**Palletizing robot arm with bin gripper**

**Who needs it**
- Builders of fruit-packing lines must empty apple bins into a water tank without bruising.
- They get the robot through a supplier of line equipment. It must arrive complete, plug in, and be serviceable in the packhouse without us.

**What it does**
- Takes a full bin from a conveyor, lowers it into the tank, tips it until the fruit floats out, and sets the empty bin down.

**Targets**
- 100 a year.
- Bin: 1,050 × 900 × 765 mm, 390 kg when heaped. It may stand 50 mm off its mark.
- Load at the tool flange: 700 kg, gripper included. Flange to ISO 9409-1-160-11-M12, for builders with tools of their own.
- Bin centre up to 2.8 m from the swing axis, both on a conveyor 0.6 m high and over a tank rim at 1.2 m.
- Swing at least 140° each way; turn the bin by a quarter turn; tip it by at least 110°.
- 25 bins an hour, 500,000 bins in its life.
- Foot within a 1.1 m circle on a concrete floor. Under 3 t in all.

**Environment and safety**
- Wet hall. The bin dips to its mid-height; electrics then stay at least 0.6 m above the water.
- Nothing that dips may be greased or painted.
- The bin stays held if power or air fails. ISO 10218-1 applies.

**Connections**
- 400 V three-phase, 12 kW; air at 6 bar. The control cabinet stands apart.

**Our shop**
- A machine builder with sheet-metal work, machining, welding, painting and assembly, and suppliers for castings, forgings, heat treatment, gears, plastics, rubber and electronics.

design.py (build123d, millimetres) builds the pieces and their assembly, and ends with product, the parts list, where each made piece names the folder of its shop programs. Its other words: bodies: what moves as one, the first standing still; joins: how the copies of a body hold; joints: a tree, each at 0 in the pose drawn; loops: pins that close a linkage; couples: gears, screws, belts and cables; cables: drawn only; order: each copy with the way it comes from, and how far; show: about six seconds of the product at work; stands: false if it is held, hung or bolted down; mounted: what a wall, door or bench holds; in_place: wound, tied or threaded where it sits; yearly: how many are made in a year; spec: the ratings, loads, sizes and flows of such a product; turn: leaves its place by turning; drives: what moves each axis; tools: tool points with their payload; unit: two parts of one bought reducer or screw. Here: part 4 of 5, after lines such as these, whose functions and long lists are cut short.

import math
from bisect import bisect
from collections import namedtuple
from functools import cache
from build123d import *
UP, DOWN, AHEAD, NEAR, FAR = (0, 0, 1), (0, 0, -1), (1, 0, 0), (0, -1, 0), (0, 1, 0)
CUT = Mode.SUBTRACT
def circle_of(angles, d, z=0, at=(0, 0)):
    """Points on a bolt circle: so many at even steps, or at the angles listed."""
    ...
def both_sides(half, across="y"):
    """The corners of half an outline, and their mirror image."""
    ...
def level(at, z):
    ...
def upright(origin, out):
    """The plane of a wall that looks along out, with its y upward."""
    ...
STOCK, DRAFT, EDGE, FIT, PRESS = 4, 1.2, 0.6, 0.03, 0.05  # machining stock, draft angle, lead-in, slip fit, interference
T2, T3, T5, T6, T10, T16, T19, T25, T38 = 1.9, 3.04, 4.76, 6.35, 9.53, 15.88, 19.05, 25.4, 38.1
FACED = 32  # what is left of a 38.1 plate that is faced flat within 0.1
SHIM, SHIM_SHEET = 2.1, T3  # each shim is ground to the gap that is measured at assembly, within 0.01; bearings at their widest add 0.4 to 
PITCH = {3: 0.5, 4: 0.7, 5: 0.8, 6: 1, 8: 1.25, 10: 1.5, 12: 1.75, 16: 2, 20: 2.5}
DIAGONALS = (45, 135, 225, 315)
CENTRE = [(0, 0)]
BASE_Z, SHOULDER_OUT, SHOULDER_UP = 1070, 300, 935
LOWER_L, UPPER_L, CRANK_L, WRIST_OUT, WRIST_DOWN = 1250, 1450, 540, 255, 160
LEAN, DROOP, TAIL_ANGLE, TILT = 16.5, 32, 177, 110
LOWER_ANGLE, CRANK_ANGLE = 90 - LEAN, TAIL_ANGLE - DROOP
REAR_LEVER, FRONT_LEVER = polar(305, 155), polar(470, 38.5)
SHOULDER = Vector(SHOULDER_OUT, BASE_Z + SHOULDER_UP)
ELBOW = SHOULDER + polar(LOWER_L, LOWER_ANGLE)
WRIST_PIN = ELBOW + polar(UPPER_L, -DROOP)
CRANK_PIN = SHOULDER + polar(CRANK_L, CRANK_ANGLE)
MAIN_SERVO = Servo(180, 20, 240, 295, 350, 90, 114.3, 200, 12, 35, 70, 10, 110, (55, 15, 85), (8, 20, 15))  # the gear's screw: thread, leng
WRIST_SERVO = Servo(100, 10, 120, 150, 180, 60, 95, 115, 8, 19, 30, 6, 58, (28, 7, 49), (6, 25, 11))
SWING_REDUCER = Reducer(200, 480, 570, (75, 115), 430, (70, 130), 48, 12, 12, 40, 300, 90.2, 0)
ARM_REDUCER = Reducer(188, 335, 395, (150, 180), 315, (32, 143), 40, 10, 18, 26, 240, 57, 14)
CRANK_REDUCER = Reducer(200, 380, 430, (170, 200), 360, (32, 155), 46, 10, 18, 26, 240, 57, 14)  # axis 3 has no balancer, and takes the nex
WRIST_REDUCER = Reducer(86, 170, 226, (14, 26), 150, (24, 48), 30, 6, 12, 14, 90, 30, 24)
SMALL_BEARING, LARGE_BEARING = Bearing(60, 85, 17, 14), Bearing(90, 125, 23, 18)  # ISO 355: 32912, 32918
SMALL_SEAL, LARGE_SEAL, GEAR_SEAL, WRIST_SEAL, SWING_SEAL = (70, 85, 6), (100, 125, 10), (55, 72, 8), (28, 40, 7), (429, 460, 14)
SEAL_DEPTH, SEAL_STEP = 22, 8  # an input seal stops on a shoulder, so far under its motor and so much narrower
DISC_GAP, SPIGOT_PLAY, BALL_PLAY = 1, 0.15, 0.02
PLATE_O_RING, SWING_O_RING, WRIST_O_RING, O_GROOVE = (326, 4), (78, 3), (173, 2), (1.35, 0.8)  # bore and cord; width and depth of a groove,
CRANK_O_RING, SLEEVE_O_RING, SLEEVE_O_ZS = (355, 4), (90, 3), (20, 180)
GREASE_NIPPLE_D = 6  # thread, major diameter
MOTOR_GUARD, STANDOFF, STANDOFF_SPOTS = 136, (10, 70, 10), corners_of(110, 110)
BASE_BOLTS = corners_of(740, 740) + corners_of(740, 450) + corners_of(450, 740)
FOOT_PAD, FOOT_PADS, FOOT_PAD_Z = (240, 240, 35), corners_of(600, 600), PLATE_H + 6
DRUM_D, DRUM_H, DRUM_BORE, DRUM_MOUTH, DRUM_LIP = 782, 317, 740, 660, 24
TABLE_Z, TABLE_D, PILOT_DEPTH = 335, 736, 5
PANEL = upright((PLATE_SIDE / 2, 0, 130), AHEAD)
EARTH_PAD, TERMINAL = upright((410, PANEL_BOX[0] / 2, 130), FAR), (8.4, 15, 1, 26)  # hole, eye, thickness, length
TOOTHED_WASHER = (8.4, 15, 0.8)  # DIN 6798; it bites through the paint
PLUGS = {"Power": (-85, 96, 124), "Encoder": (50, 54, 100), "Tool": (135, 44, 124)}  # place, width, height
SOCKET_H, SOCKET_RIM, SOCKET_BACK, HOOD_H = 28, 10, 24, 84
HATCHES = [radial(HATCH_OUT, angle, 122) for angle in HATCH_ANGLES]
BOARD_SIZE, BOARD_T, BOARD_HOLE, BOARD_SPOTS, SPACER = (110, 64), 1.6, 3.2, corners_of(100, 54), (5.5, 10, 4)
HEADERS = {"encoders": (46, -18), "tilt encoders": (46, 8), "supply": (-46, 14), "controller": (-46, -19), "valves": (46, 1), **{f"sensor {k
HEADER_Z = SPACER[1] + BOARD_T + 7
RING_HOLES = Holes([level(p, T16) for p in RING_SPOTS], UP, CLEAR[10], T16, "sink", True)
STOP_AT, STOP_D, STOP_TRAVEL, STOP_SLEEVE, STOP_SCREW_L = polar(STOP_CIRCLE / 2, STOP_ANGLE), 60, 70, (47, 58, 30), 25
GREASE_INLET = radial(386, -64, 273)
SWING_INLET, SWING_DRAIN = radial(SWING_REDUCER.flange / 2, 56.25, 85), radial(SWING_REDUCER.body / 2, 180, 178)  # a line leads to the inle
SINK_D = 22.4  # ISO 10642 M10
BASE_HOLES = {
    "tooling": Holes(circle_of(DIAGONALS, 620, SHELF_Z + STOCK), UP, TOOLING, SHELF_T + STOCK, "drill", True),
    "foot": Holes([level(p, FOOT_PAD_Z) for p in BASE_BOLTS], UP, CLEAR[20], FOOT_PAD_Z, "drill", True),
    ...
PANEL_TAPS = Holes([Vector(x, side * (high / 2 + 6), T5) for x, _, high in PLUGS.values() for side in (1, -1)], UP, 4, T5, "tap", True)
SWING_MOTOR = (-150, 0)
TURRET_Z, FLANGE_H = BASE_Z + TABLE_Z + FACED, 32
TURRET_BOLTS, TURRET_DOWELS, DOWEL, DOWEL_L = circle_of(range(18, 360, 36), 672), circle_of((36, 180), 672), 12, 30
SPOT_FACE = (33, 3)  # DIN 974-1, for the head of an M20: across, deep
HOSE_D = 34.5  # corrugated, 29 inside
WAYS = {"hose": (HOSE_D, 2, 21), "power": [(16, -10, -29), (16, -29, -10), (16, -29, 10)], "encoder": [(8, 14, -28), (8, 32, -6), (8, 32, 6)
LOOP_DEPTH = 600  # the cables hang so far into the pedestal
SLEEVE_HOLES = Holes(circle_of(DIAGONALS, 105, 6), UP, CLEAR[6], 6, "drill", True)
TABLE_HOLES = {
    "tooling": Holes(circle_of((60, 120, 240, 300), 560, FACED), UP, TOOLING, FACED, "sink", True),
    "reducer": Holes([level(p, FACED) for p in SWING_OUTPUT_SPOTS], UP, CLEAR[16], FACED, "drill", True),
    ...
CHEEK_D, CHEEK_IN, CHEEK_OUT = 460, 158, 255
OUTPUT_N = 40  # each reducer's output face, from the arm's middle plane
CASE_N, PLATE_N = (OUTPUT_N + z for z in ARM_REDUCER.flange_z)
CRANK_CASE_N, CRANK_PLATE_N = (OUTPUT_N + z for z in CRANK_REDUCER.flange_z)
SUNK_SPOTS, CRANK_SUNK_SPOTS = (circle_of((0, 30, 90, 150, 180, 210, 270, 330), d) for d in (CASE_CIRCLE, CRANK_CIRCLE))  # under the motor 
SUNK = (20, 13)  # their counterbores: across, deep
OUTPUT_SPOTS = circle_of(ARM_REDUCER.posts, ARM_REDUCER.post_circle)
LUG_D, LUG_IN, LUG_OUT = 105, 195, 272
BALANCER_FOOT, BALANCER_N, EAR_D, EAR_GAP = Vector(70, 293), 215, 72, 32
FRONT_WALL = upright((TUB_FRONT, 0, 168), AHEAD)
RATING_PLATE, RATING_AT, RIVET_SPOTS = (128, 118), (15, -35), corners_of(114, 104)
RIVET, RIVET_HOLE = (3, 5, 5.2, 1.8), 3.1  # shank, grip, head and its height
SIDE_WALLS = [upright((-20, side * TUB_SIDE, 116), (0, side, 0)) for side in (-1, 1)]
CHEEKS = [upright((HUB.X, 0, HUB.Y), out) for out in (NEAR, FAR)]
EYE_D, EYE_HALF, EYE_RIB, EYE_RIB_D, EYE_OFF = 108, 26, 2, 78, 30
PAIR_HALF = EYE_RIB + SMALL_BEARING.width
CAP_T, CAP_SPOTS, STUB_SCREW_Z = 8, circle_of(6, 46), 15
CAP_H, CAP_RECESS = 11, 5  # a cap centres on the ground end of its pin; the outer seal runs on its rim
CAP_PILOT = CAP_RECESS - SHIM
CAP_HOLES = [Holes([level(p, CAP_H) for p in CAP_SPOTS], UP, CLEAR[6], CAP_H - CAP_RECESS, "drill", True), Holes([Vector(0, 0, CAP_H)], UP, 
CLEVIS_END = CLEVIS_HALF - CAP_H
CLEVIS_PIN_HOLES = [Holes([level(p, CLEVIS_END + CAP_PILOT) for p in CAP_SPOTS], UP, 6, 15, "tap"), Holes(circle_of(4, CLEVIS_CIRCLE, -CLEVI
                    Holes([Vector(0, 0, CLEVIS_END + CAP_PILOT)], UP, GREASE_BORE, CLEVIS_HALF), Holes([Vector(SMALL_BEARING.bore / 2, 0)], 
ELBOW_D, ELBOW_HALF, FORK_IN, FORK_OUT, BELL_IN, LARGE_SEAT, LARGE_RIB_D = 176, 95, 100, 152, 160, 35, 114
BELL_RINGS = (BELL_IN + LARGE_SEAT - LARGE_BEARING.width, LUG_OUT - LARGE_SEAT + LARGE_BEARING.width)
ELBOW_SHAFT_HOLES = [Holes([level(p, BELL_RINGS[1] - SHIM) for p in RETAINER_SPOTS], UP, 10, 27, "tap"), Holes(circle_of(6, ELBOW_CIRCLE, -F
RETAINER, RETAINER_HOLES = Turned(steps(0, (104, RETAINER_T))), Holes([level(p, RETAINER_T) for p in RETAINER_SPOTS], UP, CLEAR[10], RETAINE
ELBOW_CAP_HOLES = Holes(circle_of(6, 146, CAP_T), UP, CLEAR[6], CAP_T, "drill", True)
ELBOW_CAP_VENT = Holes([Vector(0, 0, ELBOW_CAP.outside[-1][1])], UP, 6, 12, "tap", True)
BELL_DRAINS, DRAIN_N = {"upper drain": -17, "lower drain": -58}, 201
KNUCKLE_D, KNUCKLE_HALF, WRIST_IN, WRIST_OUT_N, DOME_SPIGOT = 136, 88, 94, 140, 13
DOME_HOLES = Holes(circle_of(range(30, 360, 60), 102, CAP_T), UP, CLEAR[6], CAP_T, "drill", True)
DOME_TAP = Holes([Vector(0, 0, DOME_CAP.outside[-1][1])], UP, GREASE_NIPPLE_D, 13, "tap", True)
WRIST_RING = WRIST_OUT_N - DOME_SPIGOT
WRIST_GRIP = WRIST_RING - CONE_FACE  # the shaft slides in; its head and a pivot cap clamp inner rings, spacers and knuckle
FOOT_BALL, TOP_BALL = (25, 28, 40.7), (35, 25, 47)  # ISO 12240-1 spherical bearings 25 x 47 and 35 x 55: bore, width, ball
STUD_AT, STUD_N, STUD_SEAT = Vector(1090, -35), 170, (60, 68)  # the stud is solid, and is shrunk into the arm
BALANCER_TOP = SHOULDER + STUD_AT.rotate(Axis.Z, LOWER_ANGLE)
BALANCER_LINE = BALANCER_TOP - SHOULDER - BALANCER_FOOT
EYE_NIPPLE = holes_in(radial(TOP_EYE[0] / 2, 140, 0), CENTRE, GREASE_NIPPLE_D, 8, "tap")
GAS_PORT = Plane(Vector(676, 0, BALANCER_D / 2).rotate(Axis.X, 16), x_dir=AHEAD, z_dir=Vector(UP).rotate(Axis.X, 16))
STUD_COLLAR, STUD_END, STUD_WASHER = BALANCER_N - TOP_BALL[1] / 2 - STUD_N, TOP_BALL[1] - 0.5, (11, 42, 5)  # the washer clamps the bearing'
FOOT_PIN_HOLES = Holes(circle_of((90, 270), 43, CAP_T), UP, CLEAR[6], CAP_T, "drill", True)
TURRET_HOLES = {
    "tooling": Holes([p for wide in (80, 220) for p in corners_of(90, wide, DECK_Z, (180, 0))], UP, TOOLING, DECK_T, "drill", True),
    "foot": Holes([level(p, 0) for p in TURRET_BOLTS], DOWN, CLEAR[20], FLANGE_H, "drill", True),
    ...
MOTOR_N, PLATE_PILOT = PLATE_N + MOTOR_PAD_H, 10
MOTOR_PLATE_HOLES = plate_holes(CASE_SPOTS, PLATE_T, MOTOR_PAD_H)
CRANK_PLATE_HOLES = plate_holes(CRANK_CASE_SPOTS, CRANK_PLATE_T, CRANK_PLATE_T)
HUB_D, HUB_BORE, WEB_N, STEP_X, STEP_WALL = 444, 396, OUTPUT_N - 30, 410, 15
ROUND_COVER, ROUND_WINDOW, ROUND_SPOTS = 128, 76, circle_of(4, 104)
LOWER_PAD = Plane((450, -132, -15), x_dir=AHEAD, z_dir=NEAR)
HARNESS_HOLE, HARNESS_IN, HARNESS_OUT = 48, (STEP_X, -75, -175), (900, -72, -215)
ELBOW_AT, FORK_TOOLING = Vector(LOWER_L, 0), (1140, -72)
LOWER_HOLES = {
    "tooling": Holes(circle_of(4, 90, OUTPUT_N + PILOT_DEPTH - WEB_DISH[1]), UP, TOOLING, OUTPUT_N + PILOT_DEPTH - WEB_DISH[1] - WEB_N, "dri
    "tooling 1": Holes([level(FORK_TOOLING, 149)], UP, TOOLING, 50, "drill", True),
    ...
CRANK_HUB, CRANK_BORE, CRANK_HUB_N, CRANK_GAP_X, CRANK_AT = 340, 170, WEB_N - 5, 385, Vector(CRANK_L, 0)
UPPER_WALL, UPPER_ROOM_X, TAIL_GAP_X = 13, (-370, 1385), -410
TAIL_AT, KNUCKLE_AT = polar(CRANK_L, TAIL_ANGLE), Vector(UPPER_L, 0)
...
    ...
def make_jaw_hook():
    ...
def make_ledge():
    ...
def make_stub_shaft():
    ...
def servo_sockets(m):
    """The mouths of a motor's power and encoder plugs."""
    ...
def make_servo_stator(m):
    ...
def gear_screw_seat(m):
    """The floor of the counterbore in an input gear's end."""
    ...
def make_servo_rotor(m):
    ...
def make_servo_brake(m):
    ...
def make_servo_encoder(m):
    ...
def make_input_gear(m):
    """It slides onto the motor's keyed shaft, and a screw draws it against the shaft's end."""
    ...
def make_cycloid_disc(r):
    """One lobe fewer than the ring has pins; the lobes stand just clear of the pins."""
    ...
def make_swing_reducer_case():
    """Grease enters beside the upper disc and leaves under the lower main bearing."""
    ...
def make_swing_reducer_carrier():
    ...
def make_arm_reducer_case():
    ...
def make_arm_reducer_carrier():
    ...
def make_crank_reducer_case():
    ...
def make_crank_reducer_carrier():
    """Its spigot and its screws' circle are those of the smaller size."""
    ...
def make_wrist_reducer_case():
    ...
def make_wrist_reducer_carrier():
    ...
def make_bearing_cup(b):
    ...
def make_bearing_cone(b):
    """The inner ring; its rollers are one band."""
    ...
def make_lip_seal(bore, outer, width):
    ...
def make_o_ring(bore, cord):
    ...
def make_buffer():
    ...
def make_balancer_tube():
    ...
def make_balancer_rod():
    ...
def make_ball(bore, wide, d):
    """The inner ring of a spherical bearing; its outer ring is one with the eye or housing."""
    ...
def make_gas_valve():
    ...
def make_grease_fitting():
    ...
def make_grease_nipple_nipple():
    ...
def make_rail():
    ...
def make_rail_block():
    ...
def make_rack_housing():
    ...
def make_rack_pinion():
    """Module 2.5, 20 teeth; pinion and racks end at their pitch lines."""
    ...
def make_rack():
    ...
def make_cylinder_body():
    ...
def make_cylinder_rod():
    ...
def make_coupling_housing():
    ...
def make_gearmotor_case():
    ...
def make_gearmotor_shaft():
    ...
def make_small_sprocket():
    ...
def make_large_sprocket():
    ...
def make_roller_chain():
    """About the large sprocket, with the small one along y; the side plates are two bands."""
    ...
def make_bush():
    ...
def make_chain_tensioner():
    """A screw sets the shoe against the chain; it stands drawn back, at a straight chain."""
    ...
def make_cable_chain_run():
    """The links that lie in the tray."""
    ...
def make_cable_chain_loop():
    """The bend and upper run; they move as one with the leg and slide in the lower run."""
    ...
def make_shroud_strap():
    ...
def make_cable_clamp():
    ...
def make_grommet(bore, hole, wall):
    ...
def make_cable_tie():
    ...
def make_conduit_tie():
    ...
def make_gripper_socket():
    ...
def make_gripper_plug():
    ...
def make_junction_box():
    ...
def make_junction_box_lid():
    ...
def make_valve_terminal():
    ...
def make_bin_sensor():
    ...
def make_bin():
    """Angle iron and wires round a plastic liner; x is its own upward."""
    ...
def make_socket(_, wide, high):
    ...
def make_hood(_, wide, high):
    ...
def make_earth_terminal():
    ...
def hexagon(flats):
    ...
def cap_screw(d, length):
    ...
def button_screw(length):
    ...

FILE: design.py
@cache
def countersunk_screw(d, length):
    with BuildPart() as screw:
        revolve(Plane.XZ * outline([(0, 0), (SINK_D / 2, 0), (d / 2, (d - SINK_D) / 2), (d / 2, -length), (0, -length)]), Axis.Z)
        prism(hexagon(6), -4, 0, mode=CUT)
    return screw.part


def set_screw(length, d=8):
    with BuildPart() as screw:
        rounds(d, -length, 0)
        prism(hexagon(d / 2), -d / 2, 0, mode=CUT)
    return screw.part


def make_plate_rivet():
    d, grip, head, high = RIVET
    with BuildPart() as rivet:
        revolve(Plane.XZ * Pos(0, -grip / 2) * outline(both_sides([(d / 2, grip / 2), (head / 2, grip / 2), (head / 2, grip / 2 + high, 1.6), (0, grip / 2 + high)])), Axis.Z)
    return rivet.part


def make_clinch_nut():
    with BuildPart() as nut:
        rounds(11, 0, 4)
        rounds(CLINCH_HOLE, -0.9, 0)
        rounds(6, -0.9, 4, mode=CUT)
    return nut.part


def make_dowel():
    with BuildPart() as dowel:
        rounds(DOWEL, 0, DOWEL_L)
        chamfer(dowel.edges().filter_by(GeomType.CIRCLE), EDGE)
    return dowel.part


def make_rod_nut():
    return plate(hexagon(30), 10, [(ROD_THREAD[0], CENTRE)])


def make_rack_nut():
    return plate(hexagon(18), 10.8, [(RACK_STUD[0], CENTRE)])


def make_spacer(d, flats, high, stud):
    with BuildPart() as spacer:
        prism(hexagon(flats), 0, high)
        rounds(d, -stud, 0)
        rounds(d, high - stud - 3, high, mode=CUT)
    return spacer.part


# ---- Where things stand
CELL, SAME, FLIP, ABOUT = Rot(0, 0, -90), Location(), Rot(180, 0, 0), Rot(0, 0, 180)


def lift(z):
    return Pos(0, 0, z)


def link(at, angle=0, n=0):
    return CELL * Plane.XZ.location * Pos(level(at, n)) * Rot(0, 0, angle)


def across(y, z=0):
    """A plate that stands across the beams, from y outward."""
    return upright((0, y, z), FAR).location


def over(place, spots, z):
    return [place * Pos(level(p, z)) for p in spots]


def into(place, holes, grip=0):
    return [place * Plane(p, z_dir=holes.out).location * lift(grip) for p in holes.spots]


BASE, TURRET = CELL * lift(BASE_Z), CELL * lift(TURRET_Z)
TABLE, RING = BASE * lift(TABLE_Z), BASE * lift(DRUM_H)
SWING_UNIT = TABLE * lift(PILOT_DEPTH) * FLIP
STOP, EARTH = BASE * Pos(STOP_AT), BASE * EARTH_PAD.location * lift(TOOTHED_WASHER[2])
GREASE_ENDS = [BASE * GREASE_INLET.location * lift(-BASE_HOLES["grease"].depth) * FLIP, SWING_UNIT * SWING_INLET.location]
SOCKETS = {name: BASE * PANEL.location * Pos(x, 0, T5) for name, (x, _, _) in PLUGS.items()}
BATTERIES = BASE * HATCHES[0].location * FLIP
SHOULDERS = [TURRET * cheek.location for cheek in CHEEKS]
MAIN_MOTORS = [TURRET * Pos(*SWING_MOTOR), *(at * lift(MOTOR_N) for at in SHOULDERS)]
PLATES = [at * lift(n) for at, n in zip(SHOULDERS, (PLATE_N, CRANK_PLATE_N))]
MOTOR_GUARDS = [at * lift(MAIN_SERVO.brake + STANDOFF[1]) for at in MAIN_MOTORS[1:]]
LOWER, CRANK, UPPER, BELL = link(SHOULDER, LOWER_ANGLE), link(SHOULDER, CRANK_ANGLE), link(ELBOW, -DROOP), link(ELBOW)
DRIVE_ROD, REAR_ROD, TOP_ROD = link(CRANK_PIN, LOWER_ANGLE), link(SHOULDER + REAR_LEVER, LOWER_ANGLE, LUG_OUT + EYE_OFF), link(ELBOW + FRONT_LEVER, -DROOP, LUG_IN - EYE_OFF)
EYES = [at * Pos(x, 0) * side for at, length in ((DRIVE_ROD, LOWER_L), (REAR_ROD, LOWER_L), (TOP_ROD, UPPER_L)) for x in (0, length) for side in (SAME, FLIP)]
KNUCKLES = [link(WRIST_PIN) * side for side in (SAME, FLIP)]
SMALL_BEARINGS = [at * lift(EYE_RIB) for at in EYES] + [at * lift(WRIST_RING) * FLIP for at in KNUCKLES]
SMALL_SEALS = [at * lift(EYE_HALF) * FLIP for at in EYES] + [at * lift(WRIST_IN + 2) for at in KNUCKLES]
ELBOW_FACES = [BELL * lift(ELBOW_HALF), BELL * lift(-ELBOW_HALF) * FLIP, BELL * lift(LUG_OUT), BELL * lift(BELL_IN) * FLIP]
STUBS = [link(SHOULDER + REAR_LEVER, 0, LUG_OUT), link(ELBOW + REAR_LEVER, 0, LUG_OUT), link(ELBOW + FRONT_LEVER, 0, LUG_IN) * FLIP, link(WRIST_PIN + FRONT_LEVER, 0, TOP_LUG_N)]
CLEVISES = [CRANK * Pos(CRANK_AT), UPPER * Pos(TAIL_AT)]
CAPS = [at * lift(EYE_OFF + PAIR_HALF) for at in STUBS] + [at * lift(CLEVIS_END) for at in CLEVISES]
WRIST_CAP = KNUCKLES[0] * lift(WRIST_GRIP)
DOMES = [at * lift(WRIST_OUT_N) for at in KNUCKLES] + [link(ELBOW + FRONT_LEVER, 0, LUG_OUT)]
ELBOW_AXLE, STUD, FOOT = LOWER * Pos(ELBOW_AT), LOWER * Pos(level(STUD_AT, STUD_N + STUD_COLLAR)), link(SHOULDER + BALANCER_FOOT, 0, CHEEK_OUT)
BALANCER_ANGLE = math.degrees(math.atan2(BALANCER_LINE.Y, BALANCER_LINE.X))
BALANCER_EYES = [link(at, BALANCER_ANGLE, BALANCER_N) for at in (SHOULDER + BALANCER_FOOT, BALANCER_TOP)]
ELBOW_NIPPLES = into(UPPER, UPPER_HOLES["grease"]) + into(BELL, BELL_HOLES["grease"]) + into(BALANCER_EYES[1], EYE_NIPPLE)
WRIST = CELL * Pos(WRIST_PIN.X + WRIST_OUT, 0, WRIST_PIN.Y)
WRIST_UNIT, WRIST_DRIVE, FRAME = WRIST * lift(WRIST_OUTPUT), WRIST * Pos(level(WRIST_MOTOR, WRIST_DECK)) * Rot(0, 0, -90), WRIST * lift(-WRIST_DOWN)
WRIST_ENCODER = WRIST_DRIVE * Rot(0, 0, -90)
FRONT = FRAME * upright((BEAM_OUT, 0, 0), AHEAD).location
JUNCTION, VALVES = FRONT * Pos(BOX_AT), FRONT * Pos(VALVE_AT)
INLET = JUNCTION * BOX_INLET.location
BOARDS = [BATTERIES, JUNCTION * lift(BOX_FLOOR)]
LEGS = [FRAME * ABOUT, FRAME]  # near, far
RAILS = [at * upright((side * RAIL_X, RAIL_Y, RAIL_Z), (-side, 0, 0)).location for at in LEGS for side in (1, -1)]
BLOCKS = [at * upright((side * RAIL_X, y, RAIL_Z), (-side, 0, 0)).location for at in LEGS for side in (1, -1) for y in BLOCK_YS]
CROSSES, YOKES = ([at * across(y, RAIL_Z) for at in LEGS] for y in (CROSS_Y, YOKE_Y))
CYLINDERS = [at * lift(-YOKE_OUT) * side for at, side in zip(YOKES, (SAME, ABOUT))]
RACK_DRIVE = FRAME * Pos(-RACK_BOX_X, CROSS_Y - RACK_BOX[1] / 2, RAIL_Z)
RACKS = [at * Pos(side * RACK_BOX_X - RACK_OFF, 0) for at, side in zip(YOKES, (-1, 1))]
PINIONS = [at * across(GEARMOTOR_Y, GEARMOTOR_Z) for at in LEGS]
TENSIONERS = [at * Pos(level(TENSIONER_AT, -T10)) for at in PINIONS]
SMALL_SPROCKETS = [at * lift(CHAIN_Y - GEARMOTOR_Y) for at in PINIONS]
AXLES = [at * across(0, TILT_Z) for at in LEGS]
CRADLES = [AXLES[0] * Rot(0, 0, 90 - TILT), AXLES[1] * Rot(0, 0, 90 + TILT)]
JAWS = [at * Pos(x, side * (JAW_LOW + JAW_HIGH) / 2, CRADLE_Y - JAW / 2) * Rot(90, 0, 0) for at, side in zip(CRADLES, (1, -1)) for x in (JAW_X, -JAW_X)]
SPINES = [at * Pos(0, T6 / 2, CRADLE_Y) * Plane.XZ.location for at in CRADLES]
SHROUDS = [at * lift(SHROUD_Z) for at in LEGS]
POST = FRAME * upright((TOP_PLATE[0] / 2, POST_Y, -T19 / 2), AHEAD).location
TIES = [*(WRIST * Pos(MAST_AT) * lift(z) * Rot(0, 0, HOSE_ANGLE - 90) for z in TIE_ZS), POST * lift(POST_L - 12)]
TRACKS = [FRAME * Pos(TRACK_X, 0, TRAY_Z) * side for side in (ABOUT, SAME)]
CONDUIT_TIES = [FRAME * upright((TRACK_X, side * (TRACK_END - 2), TRACK_TOP - TINE_OFF), (0, -side, 0)).location for side in (-1, 1)]


def discs_of(at, r):
    return [at * lift(z) * side for z, side in ((r.discs_z[0], SAME), ((sum(r.discs_z) + DISC_GAP) / 2, ABOUT))]


def in_groove(size):
    return lift(-O_GROOVE[1] * size[1] / 2)


def each(places, piece):
    return [at * piece for at in places]


if __name__ == "__main__":
    assembly = Compound(children=[
        CELL * make_pedestal_foot(),  # Pedestal foot-1
        CELL * lift(T19) * make_pedestal_tube(),  # Pedestal tube-1
        BASE * lift(-FACED) * make_pedestal_top(),  # Pedestal top-1
        BASE * make_base(),  # Base-1
        *each(over(BASE, BASE_BOLTS, FOOT_PAD_Z), cap_screw(20, 90)),  # Base screw
        BASE * EARTH_PAD.location * ring(*TOOTHED_WASHER),  # Earth washer-1
        EARTH * make_earth_terminal(),  # Earth terminal-1
        EARTH * lift(TERMINAL[2]) * cap_screw(8, 12),  # Earth screw-1
        BASE * PANEL.location * make_connector_plate(),  # Connector plate-1
        *each([BASE * wall.location for wall in HATCHES], make_base_cover()),  # Base cover
        *each([at for name in ("panel", "near hatch", "rear hatch") for at in into(BASE, BASE_HOLES[name], T5)], cap_screw(6, 12)),  # Base cover screw
        SOCKETS["Power"] * make_socket(*PLUGS["Power"]),  # Power socket-1
        SOCKETS["Encoder"] * make_socket(*PLUGS["Encoder"]),  # Signal socket-1
        SOCKETS["Tool"] * make_socket(*PLUGS["Tool"]),  # Tool socket-1
        *each(into(BASE * PANEL.location, PANEL_TAPS, 5), cap_screw(4, 10)),  # Socket screw
        SOCKETS["Power"] * make_hood(*PLUGS["Power"]),  # Power plug-1
        SOCKETS["Encoder"] * make_hood(*PLUGS["Encoder"]),  # Signal plug-1
        SOCKETS["Tool"] * make_hood(*PLUGS["Tool"]),  # Tool plug-1
        BOARDS[0] * lift(SPACER[1]) * make_battery_board(),  # Battery board-1
        BOARDS[1] * lift(SPACER[1]) * make_gripper_board(),  # Gripper board-1
        *each([at for board in BOARDS for at in over(board, BOARD_SPOTS, 0)], make_spacer(3, *SPACER)),  # Board spacer
        *each([at for board in BOARDS for at in over(board, BOARD_SPOTS, SPACER[1] + BOARD_T)], cap_screw(3, 6)),  # Board screw
        SWING_UNIT * make_swing_reducer_case(),  # Swing reducer case-1
        SWING_UNIT * make_swing_reducer_carrier(),  # Swing reducer carrier-1
        *each(discs_of(SWING_UNIT, SWING_REDUCER), make_cycloid_disc(SWING_REDUCER)),  # Swing reducer disc
        *each([SWING_UNIT * lift(PILOT_DEPTH + 3), SWING_UNIT * lift(SWING_REDUCER.length) * FLIP], make_lip_seal(*SWING_SEAL)),  # Swing reducer seal
        *each([SWING_UNIT * lift(z) for z in SLEEVE_O_ZS], make_o_ring(*SLEEVE_O_RING)),  # Sleeve O-ring
        *each(GREASE_ENDS, make_grease_fitting()),  # Grease fitting
        MAIN_MOTORS[0] * make_input_gear(MAIN_SERVO),  # Swing input gear-1
        TABLE * Pos(*SWING_MOTOR, PILOT_DEPTH) * in_groove(SWING_O_RING) * make_o_ring(*SWING_O_RING),  # Swing O-ring-1
        *each(into(BASE, BASE_HOLES["reducer"], SWING_REDUCER.flange_z[1] - SWING_REDUCER.flange_z[0]), cap_screw(16, 70)),  # Swing case screw
        RING * make_stop_ring(),  # Stop ring-1
        *each(into(RING, RING_HOLES), countersunk_screw(10, 35)),  # Ring screw
        STOP * make_stop_post(),  # Stop post-1
        STOP * lift(TABLE_Z) * ring(*STOP_SLEEVE),  # Stop sleeve-1
        into(BASE, BASE_HOLES["stop"])[0] * set_screw(STOP_SCREW_L, 12),  # Stop screw-1
        *each(into(TURRET, TURRET_HOLES["buffers"]), make_buffer()),  # Buffer
        TABLE * make_swing_table(),  # Swing table-1
        *each(into(TABLE, TABLE_HOLES["reducer"]), cap_screw(16, 50)),  # Table screw
        TURRET * make_cable_sleeve(),  # Cable sleeve-1
        *each(into(TURRET, SLEEVE_HOLES), cap_screw(6, 16)),  # Sleeve screw
        TURRET * lift(-15) * make_cable_clamp(),  # Cable clamp-1
        TURRET * make_turret(),  # Turret-1
        *each([*over(TURRET, TURRET_DOWELS, -DOWEL_L / 2), FRAME * Pos(level(TOOL_DOWEL, -T19))], make_dowel()),  # Dowel
        *each(over(TURRET, TURRET_BOLTS, FLANGE_H - SPOT_FACE[1]), cap_screw(20, 60)),  # Turret screw

        TURRET * FRONT_WALL.location * make_front_cover(),  # Front cover-1
        TURRET * FRONT_WALL.location * Pos(*RATING_AT, T3) * make_rating_plate(),  # Rating plate-1
        *each(over(TURRET * FRONT_WALL.location * Pos(*RATING_AT), RIVET_SPOTS, T3 + T2), make_plate_rivet()),  # Plate rivet
        *each([TURRET * wall.location for wall in SIDE_WALLS], make_side_cover()),  # Side cover
        *each([at for name in ("front", "near side", "far side") for at in into(TURRET, TURRET_HOLES[name], T3)], cap_screw(6, 12)),  # Turret cover screw
        *each(MAIN_MOTORS, make_servo_stator(MAIN_SERVO)),  # Main motor stator
        *each(MAIN_MOTORS, make_servo_rotor(MAIN_SERVO)),  # Main motor rotor
        *each(MAIN_MOTORS, make_servo_brake(MAIN_SERVO)),  # Main motor brake
        *each(MAIN_MOTORS, make_servo_encoder(MAIN_SERVO)),  # Main motor encoder
        *each([at for motor in MAIN_MOTORS for at in over(motor, circle_of(DIAGONALS, MAIN_SERVO.circle), MAIN_SERVO.flange)], cap_screw(12, 40)),  # Motor screw
        *each([at for guard in MOTOR_GUARDS for at in over(guard, STANDOFF_SPOTS, -STANDOFF[1])], make_spacer(6, *STANDOFF)),  # Guard standoff
        *each(MOTOR_GUARDS, make_motor_guard()),  # Motor guard
        *each([at for guard in MOTOR_GUARDS for at in over(guard, STANDOFF_SPOTS, T3)], cap_screw(6, 12)),  # Guard screw
        *each([at * lift(GEAR_SEAL[2] - SEAL_DEPTH) * FLIP for at in MAIN_MOTORS], make_lip_seal(*GEAR_SEAL)),  # Input seal
        SHOULDERS[0] * lift(OUTPUT_N) * make_arm_reducer_case(),  # Arm reducer case-1
        LOWER * lift(OUTPUT_N) * make_arm_reducer_carrier(),  # Arm reducer carrier-1
        *each(discs_of(LOWER * lift(OUTPUT_N), ARM_REDUCER), make_cycloid_disc(ARM_REDUCER)),  # Arm reducer disc
        MAIN_MOTORS[1] * make_input_gear(MAIN_SERVO),  # Arm input gear-1
        SHOULDERS[1] * lift(OUTPUT_N) * make_crank_reducer_case(),  # Crank reducer case-1
        CRANK * FLIP * lift(OUTPUT_N) * make_crank_reducer_carrier(),  # Crank reducer carrier-1
        *each(discs_of(CRANK * FLIP * lift(OUTPUT_N), CRANK_REDUCER), make_cycloid_disc(CRANK_REDUCER)),  # Crank reducer disc
        MAIN_MOTORS[2] * make_input_gear(MAIN_SERVO),  # Crank input gear-1
        *each([at * gear_screw_seat(MAIN_SERVO).location for at in MAIN_MOTORS], cap_screw(*MAIN_SERVO.screw[:2])),  # Gear screw
        *each(into(LOWER, LOWER_HOLES["reducer"], CARRIER_GRIP), cap_screw(16, 180)),  # Carrier screw
        *each(into(CRANK, CRANK_HOLES["reducer"], CRANK_GRIP), cap_screw(16, 200)),  # Crank screw
        *each(over(PLATES[0], SUNK_SPOTS, -SUNK[1]) + over(PLATES[1], CRANK_SUNK_SPOTS, -SUNK[1]), cap_screw(12, 40)),  # Arm case screw
        PLATES[0] * in_groove(PLATE_O_RING) * make_o_ring(*PLATE_O_RING),  # Plate O-ring-1
        PLATES[1] * in_groove(CRANK_O_RING) * make_o_ring(*CRANK_O_RING),  # Crank O-ring-1
        PLATES[0] * make_motor_plate(),  # Motor plate-1
        PLATES[1] * make_crank_motor_plate(),  # Crank motor plate-1
        *each(into(PLATES[0], MOTOR_PLATE_HOLES[0]) + into(PLATES[1], CRANK_PLATE_HOLES[0]), cap_screw(12, 80)),  # Plate screw
        LOWER * make_lower_arm(),  # Lower arm-1
        LOWER * Plane(HARNESS_IN, z_dir=(-1, 0, 0)).location * make_grommet(HOSE_D, HARNESS_HOLE, STEP_WALL),  # Hose grommet-1
        CRANK * make_drive_crank(),  # Drive crank-1
        DRIVE_ROD * make_drive_rod(),  # Drive rod-1
        UPPER * make_upper_arm(),  # Upper arm-1
        UPPER * FAR_WINDOW.location * make_grommet(HOSE_D, ROUND_WINDOW, UPPER_WALL),  # Elbow grommet-1
        BELL * make_bell_crank(),  # Bell crank-1
        REAR_ROD * make_rear_levelling_rod(),  # Rear levelling rod-1
        TOP_ROD * make_top_levelling_rod(),  # Top levelling rod-1
        *each([LOWER * LOWER_PAD.location, UPPER * SIDE_PAD.location], make_round_cover()),  # Round cover
        *each([UPPER * pad.location for pad in TOP_PADS], make_oval_cover()),  # Oval cover
        *each(into(LOWER, LOWER_HOLES["cover"], T3) + into(UPPER, UPPER_HOLES["side"], T3) + into(UPPER, UPPER_HOLES["top"], T3), cap_screw(6, 12)),  # Arm cover screw
        *each(SMALL_BEARINGS, make_bearing_cup(SMALL_BEARING)),  # Pivot bearing outer ring
        *each(SMALL_BEARINGS, make_bearing_cone(SMALL_BEARING)),  # Pivot bearing inner ring
        *each(SMALL_SEALS, make_lip_seal(*SMALL_SEAL)),  # Pivot seal
        *each(STUBS, make_stub_pin()),  # Stub pin
        *each([at * lift(STUB_SCREW_Z) for at in STUBS], cap_screw(16, 70)),  # Stub screw
        *each(CLEVISES, make_clevis_pin()),  # Clevis pin
        *each(CLEVISES, make_clevis_sleeve()),  # Clevis sleeve
        *each([*(at for pin in CLEVISES for at in into(pin, CLEVIS_PIN_HOLES[1])), *into(FOOT, FOOT_PIN_HOLES)], cap_screw(6, 16)),  # Pin screw
        *each([at * lift(CAP_PILOT) for at in CAPS], make_pivot_shim()),  # Pivot shim
        *each([*CAPS, WRIST_CAP], make_pivot_cap()),  # Pivot cap
        *each([at for cap in (*CAPS, WRIST_CAP) for at in into(cap, CAP_HOLES[0])], cap_screw(6, 16)),  # Cap screw
        ELBOW_AXLE * make_elbow_shaft(),  # Elbow shaft-1
        ELBOW_AXLE * make_elbow_sleeve(),  # Elbow sleeve-1
        ELBOW_AXLE * lift(BELL_RINGS[1] - SHIM) * make_elbow_shim(),  # Elbow shim-1
        ELBOW_AXLE * lift(BELL_RINGS[1]) * make_elbow_retainer(),  # Elbow retainer-1
        *each(into(ELBOW_AXLE, ELBOW_SHAFT_HOLES[1]) + into(ELBOW_AXLE * lift(BELL_RINGS[1]), RETAINER_HOLES), cap_screw(10, 30)),  # Elbow screw
        *each([at * lift(-LARGE_SEAT) for at in ELBOW_FACES], make_bearing_cup(LARGE_BEARING)),  # Elbow bearing outer ring
        *each([at * lift(-LARGE_SEAT) for at in ELBOW_FACES], make_bearing_cone(LARGE_BEARING)),  # Elbow bearing inner ring
        *each([ELBOW_FACES[k] * FLIP for k in (0, 1, 3)], make_lip_seal(*LARGE_SEAL)),  # Elbow seal
        ELBOW_FACES[2] * make_elbow_cap(),  # Elbow cap-1
        *each(DOMES, make_dome_cap()),  # Dome cap
        *each([*(at * lift(CAP_H) for at in CAPS), *(into(at, DOME_TAP)[0] for at in DOMES[:2]), BASE * GREASE_INLET.location, *ELBOW_NIPPLES], make_grease_nipple_nipple()),  # Grease nipple
        *each(into(UPPER, UPPER_HOLES["vents"]) + into(BELL, BELL_HOLES["vent"]) + into(ELBOW_FACES[2], ELBOW_CAP_VENT), set_screw(8, 6)),  # Vent plug
        *each(into(LOWER, LOWER_HOLES["spare"]) + [into(BELL, BELL_HOLES[name])[0] for name in BELL_DRAINS], cap_screw(8, 10)),  # Blanking screw
        into(DOMES[2], DOME_TAP)[0] * set_screw(8, GREASE_NIPPLE_D),  # Dome plug-1
        *each([*(at for cap in DOMES for at in into(cap, DOME_HOLES)), *into(ELBOW_FACES[2], ELBOW_CAP_HOLES)], cap_screw(6, 16)),  # Dome screw
        BALANCER_EYES[0] * make_balancer_tube(),  # Balancer tube-1
        BALANCER_EYES[0] * GAS_PORT.location * make_gas_valve(),  # Balancer valve-1
        BALANCER_EYES[0] * make_ball(*FOOT_BALL),  # Balancer foot ball-1
        BALANCER_EYES[1] * make_ball(*TOP_BALL),  # Balancer top ball-1
        BALANCER_EYES[1] * make_balancer_rod(),  # Balancer rod-1
        FOOT * make_balancer_pin(),  # Balancer pin-1
        STUD * make_balancer_stud(),  # Balancer stud-1
        STUD * lift(TOP_BALL[1]) * ring(*STUD_WASHER),  # Stud washer-1
        STUD * lift(TOP_BALL[1] + STUD_WASHER[2]) * cap_screw(10, 20),  # Stud screw-1
        WRIST * make_wrist_housing(),  # Wrist housing-1
        *each([at * FLIP for at in into(WRIST, WRIST_HOLES["tooling"], -10)] + into(PLATES[0], MOTOR_PLATE_HOLES[2]) + into(PLATES[1], CRANK_PLATE_HOLES[2]) + [SWING_UNIT * SWING_DRAIN.location], set_screw(8)),  # Grease plug
        KNUCKLES[0] * make_wrist_shaft(),  # Wrist shaft-1
        *each(KNUCKLES, make_wrist_spacer()),  # Wrist spacer
        *each([at * lift(WRIST_RING) for at in KNUCKLES], make_wrist_shim()),  # Wrist shim
        WRIST * Pos(MAST_AT) * make_hose_mast(),  # Hose mast-1
        into(WRIST, WRIST_HOLES["mast screw"])[0] * set_screw(SET_SCREW_L),  # Mast screw-1
        WRIST_DRIVE * make_servo_stator(WRIST_SERVO),  # Wrist motor stator-1
        WRIST_DRIVE * make_servo_rotor(WRIST_SERVO),  # Wrist motor rotor-1
        WRIST_DRIVE * make_servo_brake(WRIST_SERVO),  # Wrist motor brake-1
        WRIST_ENCODER * make_servo_encoder(WRIST_SERVO),  # Wrist motor encoder-1
        *each(into(WRIST, WRIST_HOLES["motor"], WRIST_SERVO.flange), cap_screw(8, 20)),  # Wrist motor screw
        WRIST_DRIVE * lift(WRIST_ROOF - WRIST_DECK + WRIST_SEAL[2]) * FLIP * make_lip_seal(*WRIST_SEAL),  # Wrist seal-1
        WRIST_UNIT * make_wrist_reducer_case(),  # Wrist reducer case-1
        WRIST_UNIT * make_wrist_reducer_carrier(),  # Wrist reducer carrier-1
        *each(discs_of(WRIST_UNIT, WRIST_REDUCER), make_cycloid_disc(WRIST_REDUCER)),  # Wrist reducer disc
        WRIST_DRIVE * make_input_gear(WRIST_SERVO),  # Wrist input gear-1
        WRIST_DRIVE * gear_screw_seat(WRIST_SERVO).location * cap_screw(*WRIST_SERVO.screw[:2]),  # Wrist gear screw-1
        WRIST * lift(WRIST_FOOT) * in_groove(WRIST_O_RING) * make_o_ring(*WRIST_O_RING),  # Wrist O-ring-1
        *each(into(WRIST, WRIST_HOLES["reducer"], WRIST_REDUCER.flange_z[1] - WRIST_REDUCER.flange_z[0]), cap_screw(8, 30)),  # Wrist case screw
        FRAME * make_tool_flange(),  # Tool flange-1
        *each(into(FRAME, TOOL_HOLES[1], -TOOL_HOLES[1].depth), cap_screw(10, 25)),  # Flange screw
        FRAME * lift(-T19) * make_top_plate(),  # Top plate-1
        FRAME * make_centring_ring(),  # Centring ring-1
        *each(into(FRAME, TOOL_HOLES[2], T19), ring(*WASHER)),  # Gripper washer
        *each(into(FRAME, TOOL_HOLES[2], T19 + WASHER[2]), cap_screw(12, 35)),  # Gripper screw
        *each([FRAME * across(y) for y in ARCH_YS], make_arch()),  # Arch
        *each([at * upright((BEAM_IN, 0, RAIL_Z), AHEAD).location for at in LEGS], make_beam()),  # Beam
        *each([at * upright((WEB_X, 0, 0), AHEAD).location for at in LEGS], make_frame_web()),  # Frame web
        POST * make_hose_post(),  # Hose post-1
        *each(TIES, make_cable_tie()),  # Cable tie
        *each(CONDUIT_TIES, make_conduit_tie()),  # Conduit tie
        *each(CROSSES, make_cross_plate()),  # Cross plate
        *each([at * Plane.XZ.location for at in LEGS], make_tray()),  # Tray
        *each(into(FRAME * Plane.XZ.location, TRAY_NUTS), make_clinch_nut()),  # Tray nut
        *each([at for side in LEGS for at in over(side * upright((BEAM_OUT, 0, 0), AHEAD).location, TRAY_SPOTS, T3)], button_screw(12)),  # Tray screw
        *each(RAILS, make_rail()),  # Rail
        *each([at for rail in RAILS for at in over(rail, RAIL_SPOTS, RAIL_GRIP)], cap_screw(6, 25)),  # Rail screw
        *each(BLOCKS, make_rail_block()),  # Rail block
        *each([at for block in BLOCKS for at in over(block, BLOCK_SPOTS, BLOCK[2] + BLOCK_SEAT_T + SIDE_T)], cap_screw(8, 25)),  # Block screw
        *each([at * lift(BLOCK[2]) for at in BLOCKS], make_block_seat()),  # Block seat
        *each(CYLINDERS, make_cylinder_body()),  # Clamp cylinder
        *each(CYLINDERS, make_cylinder_rod()),  # Clamp piston rod
        *each([at for cross in CROSSES for at in into(cross, CYLINDER_TAPS, CYLINDER_FLANGE[1])], cap_screw(12, 40)),  # Cylinder screw
        *each([at * lift(T19) for at in YOKES], make_coupling_housing()),  # Coupling housing
        *each([at * lift(T19 + COUPLING_MID) for at in YOKES], make_ball(*COUPLING_BALL)),  # Coupling ball
        *each([at for yoke in YOKES for at in over(yoke * FLIP, COUPLING_SPOTS, 0)], cap_screw(8, 40)),  # Coupling screw
        *each([at * lift(ROD_OUT + COUPLING_BALL[1]) for at in CYLINDERS], make_rod_nut()),  # Rod nut
        RACK_DRIVE * make_rack_housing(),  # Rack housing-1
        RACK_DRIVE * make_rack_pinion(),  # Rack pinion-1
        *each(RACKS, make_rack()),  # Rack
        *each([at * lift(T19) for at in RACKS], ring(*RACK_WASHER)),  # Rack washer
        *each([at * lift(T19 + RACK_WASHER[2]) for at in RACKS], make_rack_nut()),  # Rack nut
        *each(into(CROSSES[1], RACK_HOLES), cap_screw(8, 40)),  # Rack housing screw
        CROSSES[0] * Pos(level(SENSOR_AT, T25)) * make_bin_sensor(),  # Bin sensor-1
        JUNCTION * make_junction_box(),  # Junction box-1
        INLET * make_gripper_socket(),  # Gripper socket-1
        INLET * make_gripper_plug(),  # Gripper plug-1
        JUNCTION * lift(BOX[2]) * make_junction_box_lid(),  # Junction box lid-1
        *each(over(JUNCTION, LID_SPOTS, BOX[2] + BOX_WALL), cap_screw(4, 12)),  # Lid screw
        VALVES * make_valve_terminal(),  # Valve terminal-1
        *each(over(JUNCTION, BOX_SPOTS, BOX_FLOOR) + over(VALVES, VALVE_SPOTS, CAP_T) + into(CROSSES[0], SENSOR_TAPS, SENSOR[2]), cap_screw(6, 16)),  # Fitting screw
        *each(TRACKS, make_cable_chain_run()),  # Cable chain run
        *each(TRACKS, make_cable_chain_loop()),  # Cable chain loop
        *each([at for track in TRACKS for at in over(track, TRACK_FIXING, TRACK_WALL) + over(track * Pos(0, TRACK_FOOT_Y), TRACK_SPOTS, LEG_TOP + SKIN_T + T6 + 6 - TRAY_Z)], button_screw(12)),  # Cable chain screw
        *each([FRAME * Pos(TRACK_ARM_X, side * TRACK_FOOT_Y, LEG_TOP + SKIN_T) for side in (-1, 1)], make_chain_bracket()),  # Chain bracket
        *each([at * Plane.YZ.offset(x).location for at in LEGS for x in (LEG_HALF - SIDE_T, -LEG_HALF)], make_leg_side()),  # Leg side
        *each([at * across(LEG_IN) for at in LEGS], make_leg_wall()),  # Leg wall
        *each([LEGS[0] * lift(LEG_TOP + SKIN_T) * Rot(0, 180, 0), LEGS[1] * lift(LEG_TOP)], make_leg_roof()),  # Leg roof
        *each([FRAME * Pos(GLAND_AT.X, side * GLAND_AT.Y, LEG_TOP + SKIN_T) for side in (-1, 1)], make_grommet(CONDUIT_D, GLAND_D, SKIN_T)),  # Conduit grommet
        *each([at * Plane.YZ.location for at in LEGS], make_leg_back()),  # Leg back
        *each([at * Pos(0, sum(SOLE_Y) / 2, LEG_LOW) for at in LEGS], make_leg_sole()),  # Leg sole
        *each(YOKES, make_yoke()),  # Yoke

        *each([at * lift(-T10) for at in PINIONS], make_gearmotor_plate()),  # Gearmotor plate
        *each([at * lift(NECK_RIB_Z - SKIN_T) for at in LEGS], make_neck_rib()),  # Neck rib
        *each([at * across(HOUSING_OUT - T6, HOUSING_Z) for at in LEGS], make_end_frame()),  # End frame
        *each([at * across(HOUSING_OUT, HOUSING_Z) for at in LEGS], make_end_cover()),  # End cover
        *each([at * Pos(0, (LEG_IN + WALL_T + HUB_PLATE_Y) / 2, TILT_Z + side * HUB_RIB_Z - T3 / 2) for at in LEGS for side in (1, -1)], make_hub_rib()),  # Hub rib
        *each([at * lift(HUB_PLATE_Y) for at in AXLES], make_hub_plate()),  # Hub plate
        *each([at * across(LEG_OUT - T10, z) for at in LEGS for z in BAR_ZS], make_cover_bar()),  # Cover bar
        *each([at * across(LEG_OUT) for at in LEGS], make_chain_cover()),  # Chain cover
        *each([at * Plane.YZ.location for at in LEGS], make_foot_guard()),  # Foot guard
        *each([at for leg in LEGS for at in over(leg * across(HOUSING_OUT, HOUSING_Z), END_SPOTS, SKIN_T) + over(leg * across(LEG_OUT, BAR_ZS[0]), BAR_SPOTS, 2 * SKIN_T) + over(leg * across(LEG_OUT, BAR_ZS[1]), BAR_SPOTS, SKIN_T)], button_screw(10)),  # Leg cover screw
        *each(SHROUDS, make_leg_shroud()),  # Leg shroud
        *each([at * across(LEG_IN - T2) for at in LEGS], make_shroud_panel()),  # Shroud panel
        *each([at for shroud in SHROUDS for holes in SHROUD_HOLES for at in into(shroud, holes)], button_screw(8)),  # Shroud screw
        *each([at for leg in LEGS for at in over(leg * across(LEG_IN), LINING_SPOTS, WALL_T)], make_clinch_nut()),  # Wall nut
        *each([at * FLIP for leg in LEGS for at in over(leg * across(LEG_IN), LINING_SPOTS, -T2)], button_screw(10)),  # Panel screw
        *each([at * lift(-SHROUD_H / 2 - 8) for at in SHROUDS], make_shroud_strap()),  # Shroud strap
        *each(PINIONS, make_gearmotor_case()),  # Tilt gearmotor
        *each(PINIONS, make_gearmotor_shaft()),  # Tilt gearmotor shaft
        *each([at for motor in PINIONS for at in over(motor, GEARMOTOR_SPOTS, GEARBOX_FLANGE[1])], cap_screw(8, 20)),  # Gearmotor screw
        *each(SMALL_SPROCKETS, make_small_sprocket()),  # Small sprocket
        *each([into(at, SPROCKET_TAP, SET_SCREW_L - SPROCKET_TAP.depth)[0] for at in SMALL_SPROCKETS], set_screw(SET_SCREW_L)),  # Sprocket screw
        *each([at * lift(CHAIN_Y) for at in AXLES], make_large_sprocket()),  # Large sprocket
        *each([at * lift(CHAIN_Y) for at in AXLES], make_roller_chain()),  # Roller chain
        *each(AXLES, make_tilt_hub()),  # Tilt hub
        *each([at * end for at in AXLES for end in (lift(HUB_Y[1]), lift(HUB_Y[0]) * FLIP)], make_bush()),  # Tilt bush
        *each(AXLES, make_stub_shaft()),  # Stub shaft
        *each(TENSIONERS, make_chain_tensioner()),  # Chain tensioner
        *each([at for tensioner in TENSIONERS for at in over(tensioner, TENSIONER_SPOTS, T10)], cap_screw(6, 20)),  # Tensioner screw
        *each([at * lift(WASHER_Y) for at in AXLES], ring(*SHAFT_WASHER)),  # Shaft washer
        *each([at * lift(WASHER_Y + SHAFT_WASHER[2]) for at in AXLES], cap_screw(12, 25)),  # Shaft screw
        *each([CRADLES[0] * lift(CRADLE_Y), CRADLES[1] * lift(CRADLE_Y + CRADLE_T) * FLIP], make_cradle_plate()),  # Cradle plate
        *each(SPINES, make_floor_rib()),  # Floor rib
        *each(SPINES, make_middle_rib()),  # Middle rib
        *each(SPINES, make_rim_rib()),  # Rim rib
        *each(JAWS, make_jaw_bar()),  # Jaw bar
        *each([at * Pos(0, (JAW - HOOK[1]) / 2, z) for at in JAWS for z in (JAW_L / 2, -JAW_L / 2 - T6)], make_jaw_hook()),  # Jaw hook
        *each([at * Plane.YZ.offset(x).location * Pos(0, CRADLE_Y - LEDGE[1] / 2) for at in CRADLES for x in (LEDGE_XS[1], LEDGE_XS[0] - T10)], make_ledge()),  # Ledge
        CRADLES[0] * make_bin(),  # Bin-1
    ])


# ---- Product
WHITE, GREY, BROWN, BLACK, STEEL, SATIN = "#e4e3da paint", "#5b6064 paint", "#7d5533 paint", "black paint", "ground steel", "stainless steel"
IRON, MILD, SHAFTING, STAINLESS, ALUMINIUM = "ductile iron", "mild steel S235", "alloy steel 42CrMo4", "stainless steel 304", "aluminium 5052-H32"  # the iron is EN-GJS-500-7
BACK = (-1, 0, 0)


def made(material, finish, *names, **more):
    return {name: {"folder": name.lower().replace(" ", "_"), "material": material, "finish": finish, **more} for name in names}


def bought(name, material, finish, grams, **more):
    return {"bought": name, "material": material, "finish": finish, "grams": grams, **more}


def threads(d, spots, z0, z1, male=False, pitch=None):
    return [{"male": male, "d": d, "pitch": pitch or PITCH[d], "from": level(p, z0), "to": level(p, z1)} for p in spots]


def tapped(holes, pitch=None):
    return [{"male": False, "d": holes.d, "pitch": pitch or PITCH[holes.d], "from": p, "to": p - Vector(holes.out) * holes.depth} for p in holes.spots]


def n(name, first=1, last=None, step=1):
    """The names of a run of copies."""
    return [f"{name}-{k}" for k in range(first, (last or first) + 1, step)]


def of(k, *names):
    return [f"{name}-{k}" for name in names]


def share(name, k, count):
    """The copies of a piece that belong to the k-th of several like places."""
    return n(name, count * (k - 1) + 1, count * k)


def spot(place, *p):
    return (place * Pos(*p or (0, 0, 0))).position


def way(v, place=CELL):
    return spot(place, *v) - spot(place)


def put(copies, direction=None, travel=60, place=CELL):
    return {"put": copies, **({"from": way(direction, place), "travel": travel} if direction else {})}


def group(name, *parts):
    return {"group": name, "steps": list(parts)}


def hinge(name, on, moves, at, axis=FAR, **more):
    return {"name": name, "type": "hinge", "on": on, "moves": moves, "at": spot(at), "axis": way(axis), **more}


def main_motor(k):
    return of(k, "Main motor stator", "Main motor brake", "Main motor encoder")


def geared_motor(k, gear, out):
    """A main motor gets its reducer's input gear on the bench."""
    return group(f"motor {k}", put([*main_motor(k), *n("Main motor rotor", k)]), put(gear, out, 80), put(n("Gear screw", k), out))


def rings(k, kind="Pivot"):
    return of(k, f"{kind} bearing outer ring", f"{kind} bearing inner ring")


def fitted_rod(name, k):
    eyes = list(zip(range(4 * k - 3, 4 * k + 1), (NEAR, FAR) * 2))
    return group(name.lower(), put(n(name)), *(step for j, side in eyes for step in (put(rings(j), side), put(n("Pivot seal", j), side))))


def shoulder_steps(k, side, kind, screw, o_ring, motor_plate):
    return [put([*of(1, f"{kind} reducer case", f"{kind} reducer carrier"), *n(f"{kind} reducer disc", 1, 2)], side, 260), put(share("Arm case screw", k, len(SUNK_SPOTS)), side, 120),
            put(n(screw, 1, len(OUTPUT_SPOTS)), side, 280),
            put(n(o_ring), side, 100), group(f"plate {k}", put(n(motor_plate)), put(n("Input seal", k + 1), side)), put([f"@plate {k}"], side, 120),
            put(share("Plate screw", k, 16) + n("Grease plug", 3 * k, 3 * k + 2), side, 160),
            geared_motor(k + 1, n(f"{kind} input gear"), -Vector(side)), put([f"@motor {k + 1}"], side, 150), put(share("Motor screw", k + 1, 4), side, 400),
            put(share("Guard standoff", k, 4), side, 80), put(n("Motor guard", k), side), put(share("Guard screw", k, 4), side)]


def pivot_steps(k, side):
    return [put(n("Pivot shim", k), side, 30), put(n("Pivot cap", k), side, 30), put(n("Grease nipple", k), side, 20), put(share("Cap screw", k, 6), side, 30)]


def knuckle_steps(k, side):
    return [put(n("Wrist spacer", k), side), put(n("Pivot seal", 12 + k), side), put(rings(12 + k), side)]


def leg_frame(k):
    """The copies of one leg's weldment."""
    return [*of(k, "Leg wall", "Tilt hub", "Hub plate", "Yoke", "Gearmotor plate", "Neck rib", "Leg back", "Leg sole", "End frame", "Leg roof", "Chain bracket"), *(c for name in ("Leg side", "Hub rib", "Cover bar") for c in share(name, k, 2))]


def leg_joins(k):
    wall, hub, cover, roof, bracket, cradle, shaft = of(k, "Leg wall", "Tilt hub", "Hub plate", "Leg roof", "Chain bracket", "Cradle plate", "Stub shaft")
    neck, back, mount = of(k, "Neck rib", "Leg back", "Gearmotor plate")
    spine = [f"Ledge-{2 * k - 1}", f"Rim rib-{k}", f"Jaw bar-{2 * k - 1}", f"Middle rib-{k}", f"Jaw bar-{2 * k}", f"Floor rib-{k}", f"Ledge-{2 * k}"]
    seams = [*((part, side) for side in share("Leg side", k, 2) for part in (wall, cover, roof, neck, back, mount, *of(k, "Yoke", "Leg sole", "End frame"), *share("Cover bar", k, 2), *share("Hub rib", k, 2))),
             (hub, wall), (hub, cover), (bracket, roof), *((rib, part) for rib in share("Hub rib", k, 2) for part in (wall, cover, hub)),
             *((neck, part) for part in (wall, back, mount)), (back, share("Cover bar", k, 2)[0]),
             *((part, cradle) for part in (shaft, *spine)), *zip(spine, spine[1:]), *((hook, f"Jaw bar-{j}") for j in (2 * k - 1, 2 * k) for hook in share("Jaw hook", j, 2))]
    return [*([a, b, "weld"] for a, b in seams), *([bush, hub, "press"] for bush in share("Tilt bush", k, 2)),  # TIG welds
            *([nut, wall, "press"] for nut in share("Wall nut", k, 4)), [*of(k, "Shroud strap", "Leg shroud"), "tie"], [*of(k, "Conduit grommet", "Leg roof"), "snap"]]


def leg_steps(k):
    leg, cradle = LEGS[k - 1], CRADLES[k - 1]
    out, inward, left, right = (tuple(way(v, CELL.inverse() * leg)) for v in (FAR, NEAR, AHEAD, BACK))
    shroud_screws, hooks, flanks = share("Shroud screw", k, 4), share("Jaw hook", k, 4), ((2 * k - 1, left), (2 * k, right))
    return [
        group(f"cradle {k}", put(n("Cradle plate", k)), put(n("Stub shaft", k), out), put(share("Jaw bar", k, 2), inward), put(share("Ledge", k, 2), inward), put(of(k, *RIBS), inward, 100),
              put(hooks[::2], NEAR, 60, cradle), put(hooks[1::2], FAR, 60, cradle)),
        group(f"tilt drive {k}", put(of(k, "Tilt gearmotor", "Tilt gearmotor shaft")), put(n("Small sprocket", k), inward), put(n("Sprocket screw", k), right)),
        group(f"leg {k}", put(n("Leg wall", k)), put(share("Wall nut", k, 4), out), put(n("Tilt hub", k), out, 80), put(share("Hub rib", k, 2), out), put(n("Hub plate", k), out),
              put(n("Neck rib", k), out), *(put(n("Leg side", j), side) for j, side in flanks),
              put(n("Yoke", k), UP, 150), put(n("Gearmotor plate", k), UP, 250), put(share("Cover bar", k, 2), out), put(n("Leg back", k), out, 120), put(n("End frame", k), out),
              put(n("Leg sole", k), DOWN), put(n("Leg roof", k), UP), put(n("Chain bracket", k), UP), put(n("Conduit grommet", k), UP), put(n("Tilt bush", 2 * k - 1), out, 120), put(n("Tilt bush", 2 * k), inward),
              put(n("Shroud panel", k), inward), put(share("Panel screw", k, 4), inward), put(n("Leg shroud", k), out, 220), put(shroud_screws[:2], left), put(shroud_screws[2:], right),
              {"put": n("Shroud strap", k), "in_place": "wound"}, put([f"@cradle {k}"], inward, 140),
              put(n("Large sprocket", k), out, 100), put(n("Shaft washer", k), out), put(n("Shaft screw", k), out), put([f"@tilt drive {k}"], out, 200), put(share("Gearmotor screw", k, 4), out, 150),
              {"put": n("Roller chain", k), "in_place": "opened"}, put(n("Chain tensioner", k), inward, 120), put(share("Tensioner screw", k, 2), out, 150),
              put(n("Chain cover", k), out), put(n("Foot guard", k), out), put(share("Leg cover screw", k, 8)[4:], out),
              put(of(k, "Coupling housing", "Coupling ball"), out, 20), put(share("Coupling screw", k, 4), inward),
              *(step for j, side in flanks for step in (put(share("Block seat", j, 2), side), put(share("Rail block", j, 2), side),
                                                         {"put": share("Block screw", j, 8), "path": [way(side) * -40, way(DOWN) * 150, way(inward) * 700]}))),
        put([f"@leg {k}"], out, 600),
        *({"put": n(name, k), "path": [way(out) * off, way(UP) * 250]} for name, off in (("Rod nut", 14), ("Rack washer", 30), ("Rack nut", 30))),
        put(n("End cover", k), out), put(share("Leg cover screw", k, 8)[:4], out),
        put(of(k, "Cable chain run", "Cable chain loop"), out, 620), put(share("Cable chain screw", k, 4), UP, 20)]


def run(body, place, *points):
    """A stretch of cable on one body; a point is (x, y, z) or (x, y, z, heading)."""
    return [(body, spot(place, *p[:3]), way(p[3], place) if len(p) > 3 else None) for p in points]


def cable(d, points, finish="black rubber"):
    """Where no heading is given, the cable runs evenly between its neighbours."""
    spots = [at for _, at, _ in points]
    chords = [(b - a).normalized() for a, b in zip(spots, spots[1:])]
    return {"d": d, "finish": finish, "through": [[body, at, (a + b if heading is None else heading).normalized()] for (body, at, heading), a, b in zip(points, [chords[0], *chords], [*chords, chords[-1]])]}


def from_socket(name, across_by, _, x, y):
    """From the back of a socket down into the pedestal and up through the sleeve, at (x, y) in its bore; the metre that hangs free takes the swing's twist."""
    start = PLUGS[name][0] + across_by
    loop = (240, 0.6 * start, -60, DOWN), (240, 0.5 * start, -LOOP_DEPTH, DOWN), (x / 2 + 120, y / 2 + 0.25 * start, -LOOP_DEPTH - 120), (x, y, -LOOP_DEPTH, UP), (x, y, 135, UP)
    return [*run("base", SOCKETS[name], (across_by, 0, -SOCKET_BACK, DOWN)), *run("base", BASE, *loop), *run("turret", TURRET, (x, y, -16, UP), (x, y, 8, UP))]


def to_motor(body, place, m, k):
    return run(body, place, (*servo_sockets(m)[k], FAR))


def arm_motor_leads(k, side):
    """Power and encoder cable of the motor on the near (-1) or the far (1) cheek."""
    return [cable(16, from_socket("Power", 12 + 10 * side, *WAYS["power"][k]) + run("turret", TURRET, (-40, 70 * side, 80), (-95, 205 * side, 190), (-60, 290 * side, 265), (220, 440 * side, 335)) + to_motor("turret", MAIN_MOTORS[k], MAIN_SERVO, 0)),
            cable(8, from_socket("Encoder", 5 * side, *WAYS["encoder"][k]) + run("turret", TURRET, (10, 70 * side, 55), (-115, 215 * side, 185), (-70, 310 * side, 265), (230, 560 * side, 385)) + to_motor("turret", MAIN_MOTORS[k], MAIN_SERVO, 1))]


def on_header(name):
    x, y = HEADERS[name]
    return run("gripper", BOARDS[1], (x, y + 2.5, HEADER_Z))


def from_box(k):
    return run("gripper", JUNCTION, (BOX[0] / 2 - 5, *BOX_OUTLETS[k], AHEAD), (BOX[0] / 2 + OUTLET[1], *BOX_OUTLETS[k], AHEAD))


def tilt_conduit(k):
    side = 2 * k - 3
    return run(f"{SIDES[k]} leg", FRAME, (TRACK_X, side * TRACK_END, TRACK_TOP, (0, -side, 0)), (290, side * 536, -5, (-4, 0, 1)), (205, side * 630, 22), (GLAND_AT.X, side * GLAND_AT.Y, LEG_TOP, DOWN))


def tilt_lead(k):
    """Through the cable chain and the conduit to the gearmotor."""
    side, (bend, radius), leg = 2 * k - 3, TRACK_BEND, f"{SIDES[k]} leg"
    return [*run("gripper", FRAME, (TRACK_X, side * (TRACK_RUN[0] - 30), TRACK_LOW, (0, side, 0))),
            *run(leg, FRAME, (TRACK_X, side * bend, TRACK_LOW, (0, side, 0)), (TRACK_X, side * (bend + radius), TRACK_LOW + radius, UP), (TRACK_X, side * bend, TRACK_TOP, (0, -side, 0))),
            *tilt_conduit(k), *run(leg, PINIONS[k - 1], *((-120, 92, 32), (130, 100, 48)) * (side > 0), (*GEARMOTOR_PLUG, NEAR))]


def air_tube(k, cylinder, z, *between):
    """From the k-th valve over the beam to a port of a cylinder."""
    return cable(8, [*run("gripper", VALVES, (VALVE_XS[k], *VALVE_PORT, UP)), *run("gripper", FRAME, (412, 120 + 38 * k, 9 * k - 115), (400, 292 - 9 * k, -55), (350, 292 - 9 * k, 8), (285, 292 - 9 * k, -12), (228, 292 - 14 * k, -45), *between),
                     *run("gripper", CYLINDERS[cylinder], (CYLINDER_PORT, 0, z, BACK))], ("#1f3c9a plastic", "#e03a3a plastic")[k % 2])


PORTS = (-CYLINDER_CAP / 2, CYLINDER_CAP / 2 - CYLINDER_L)
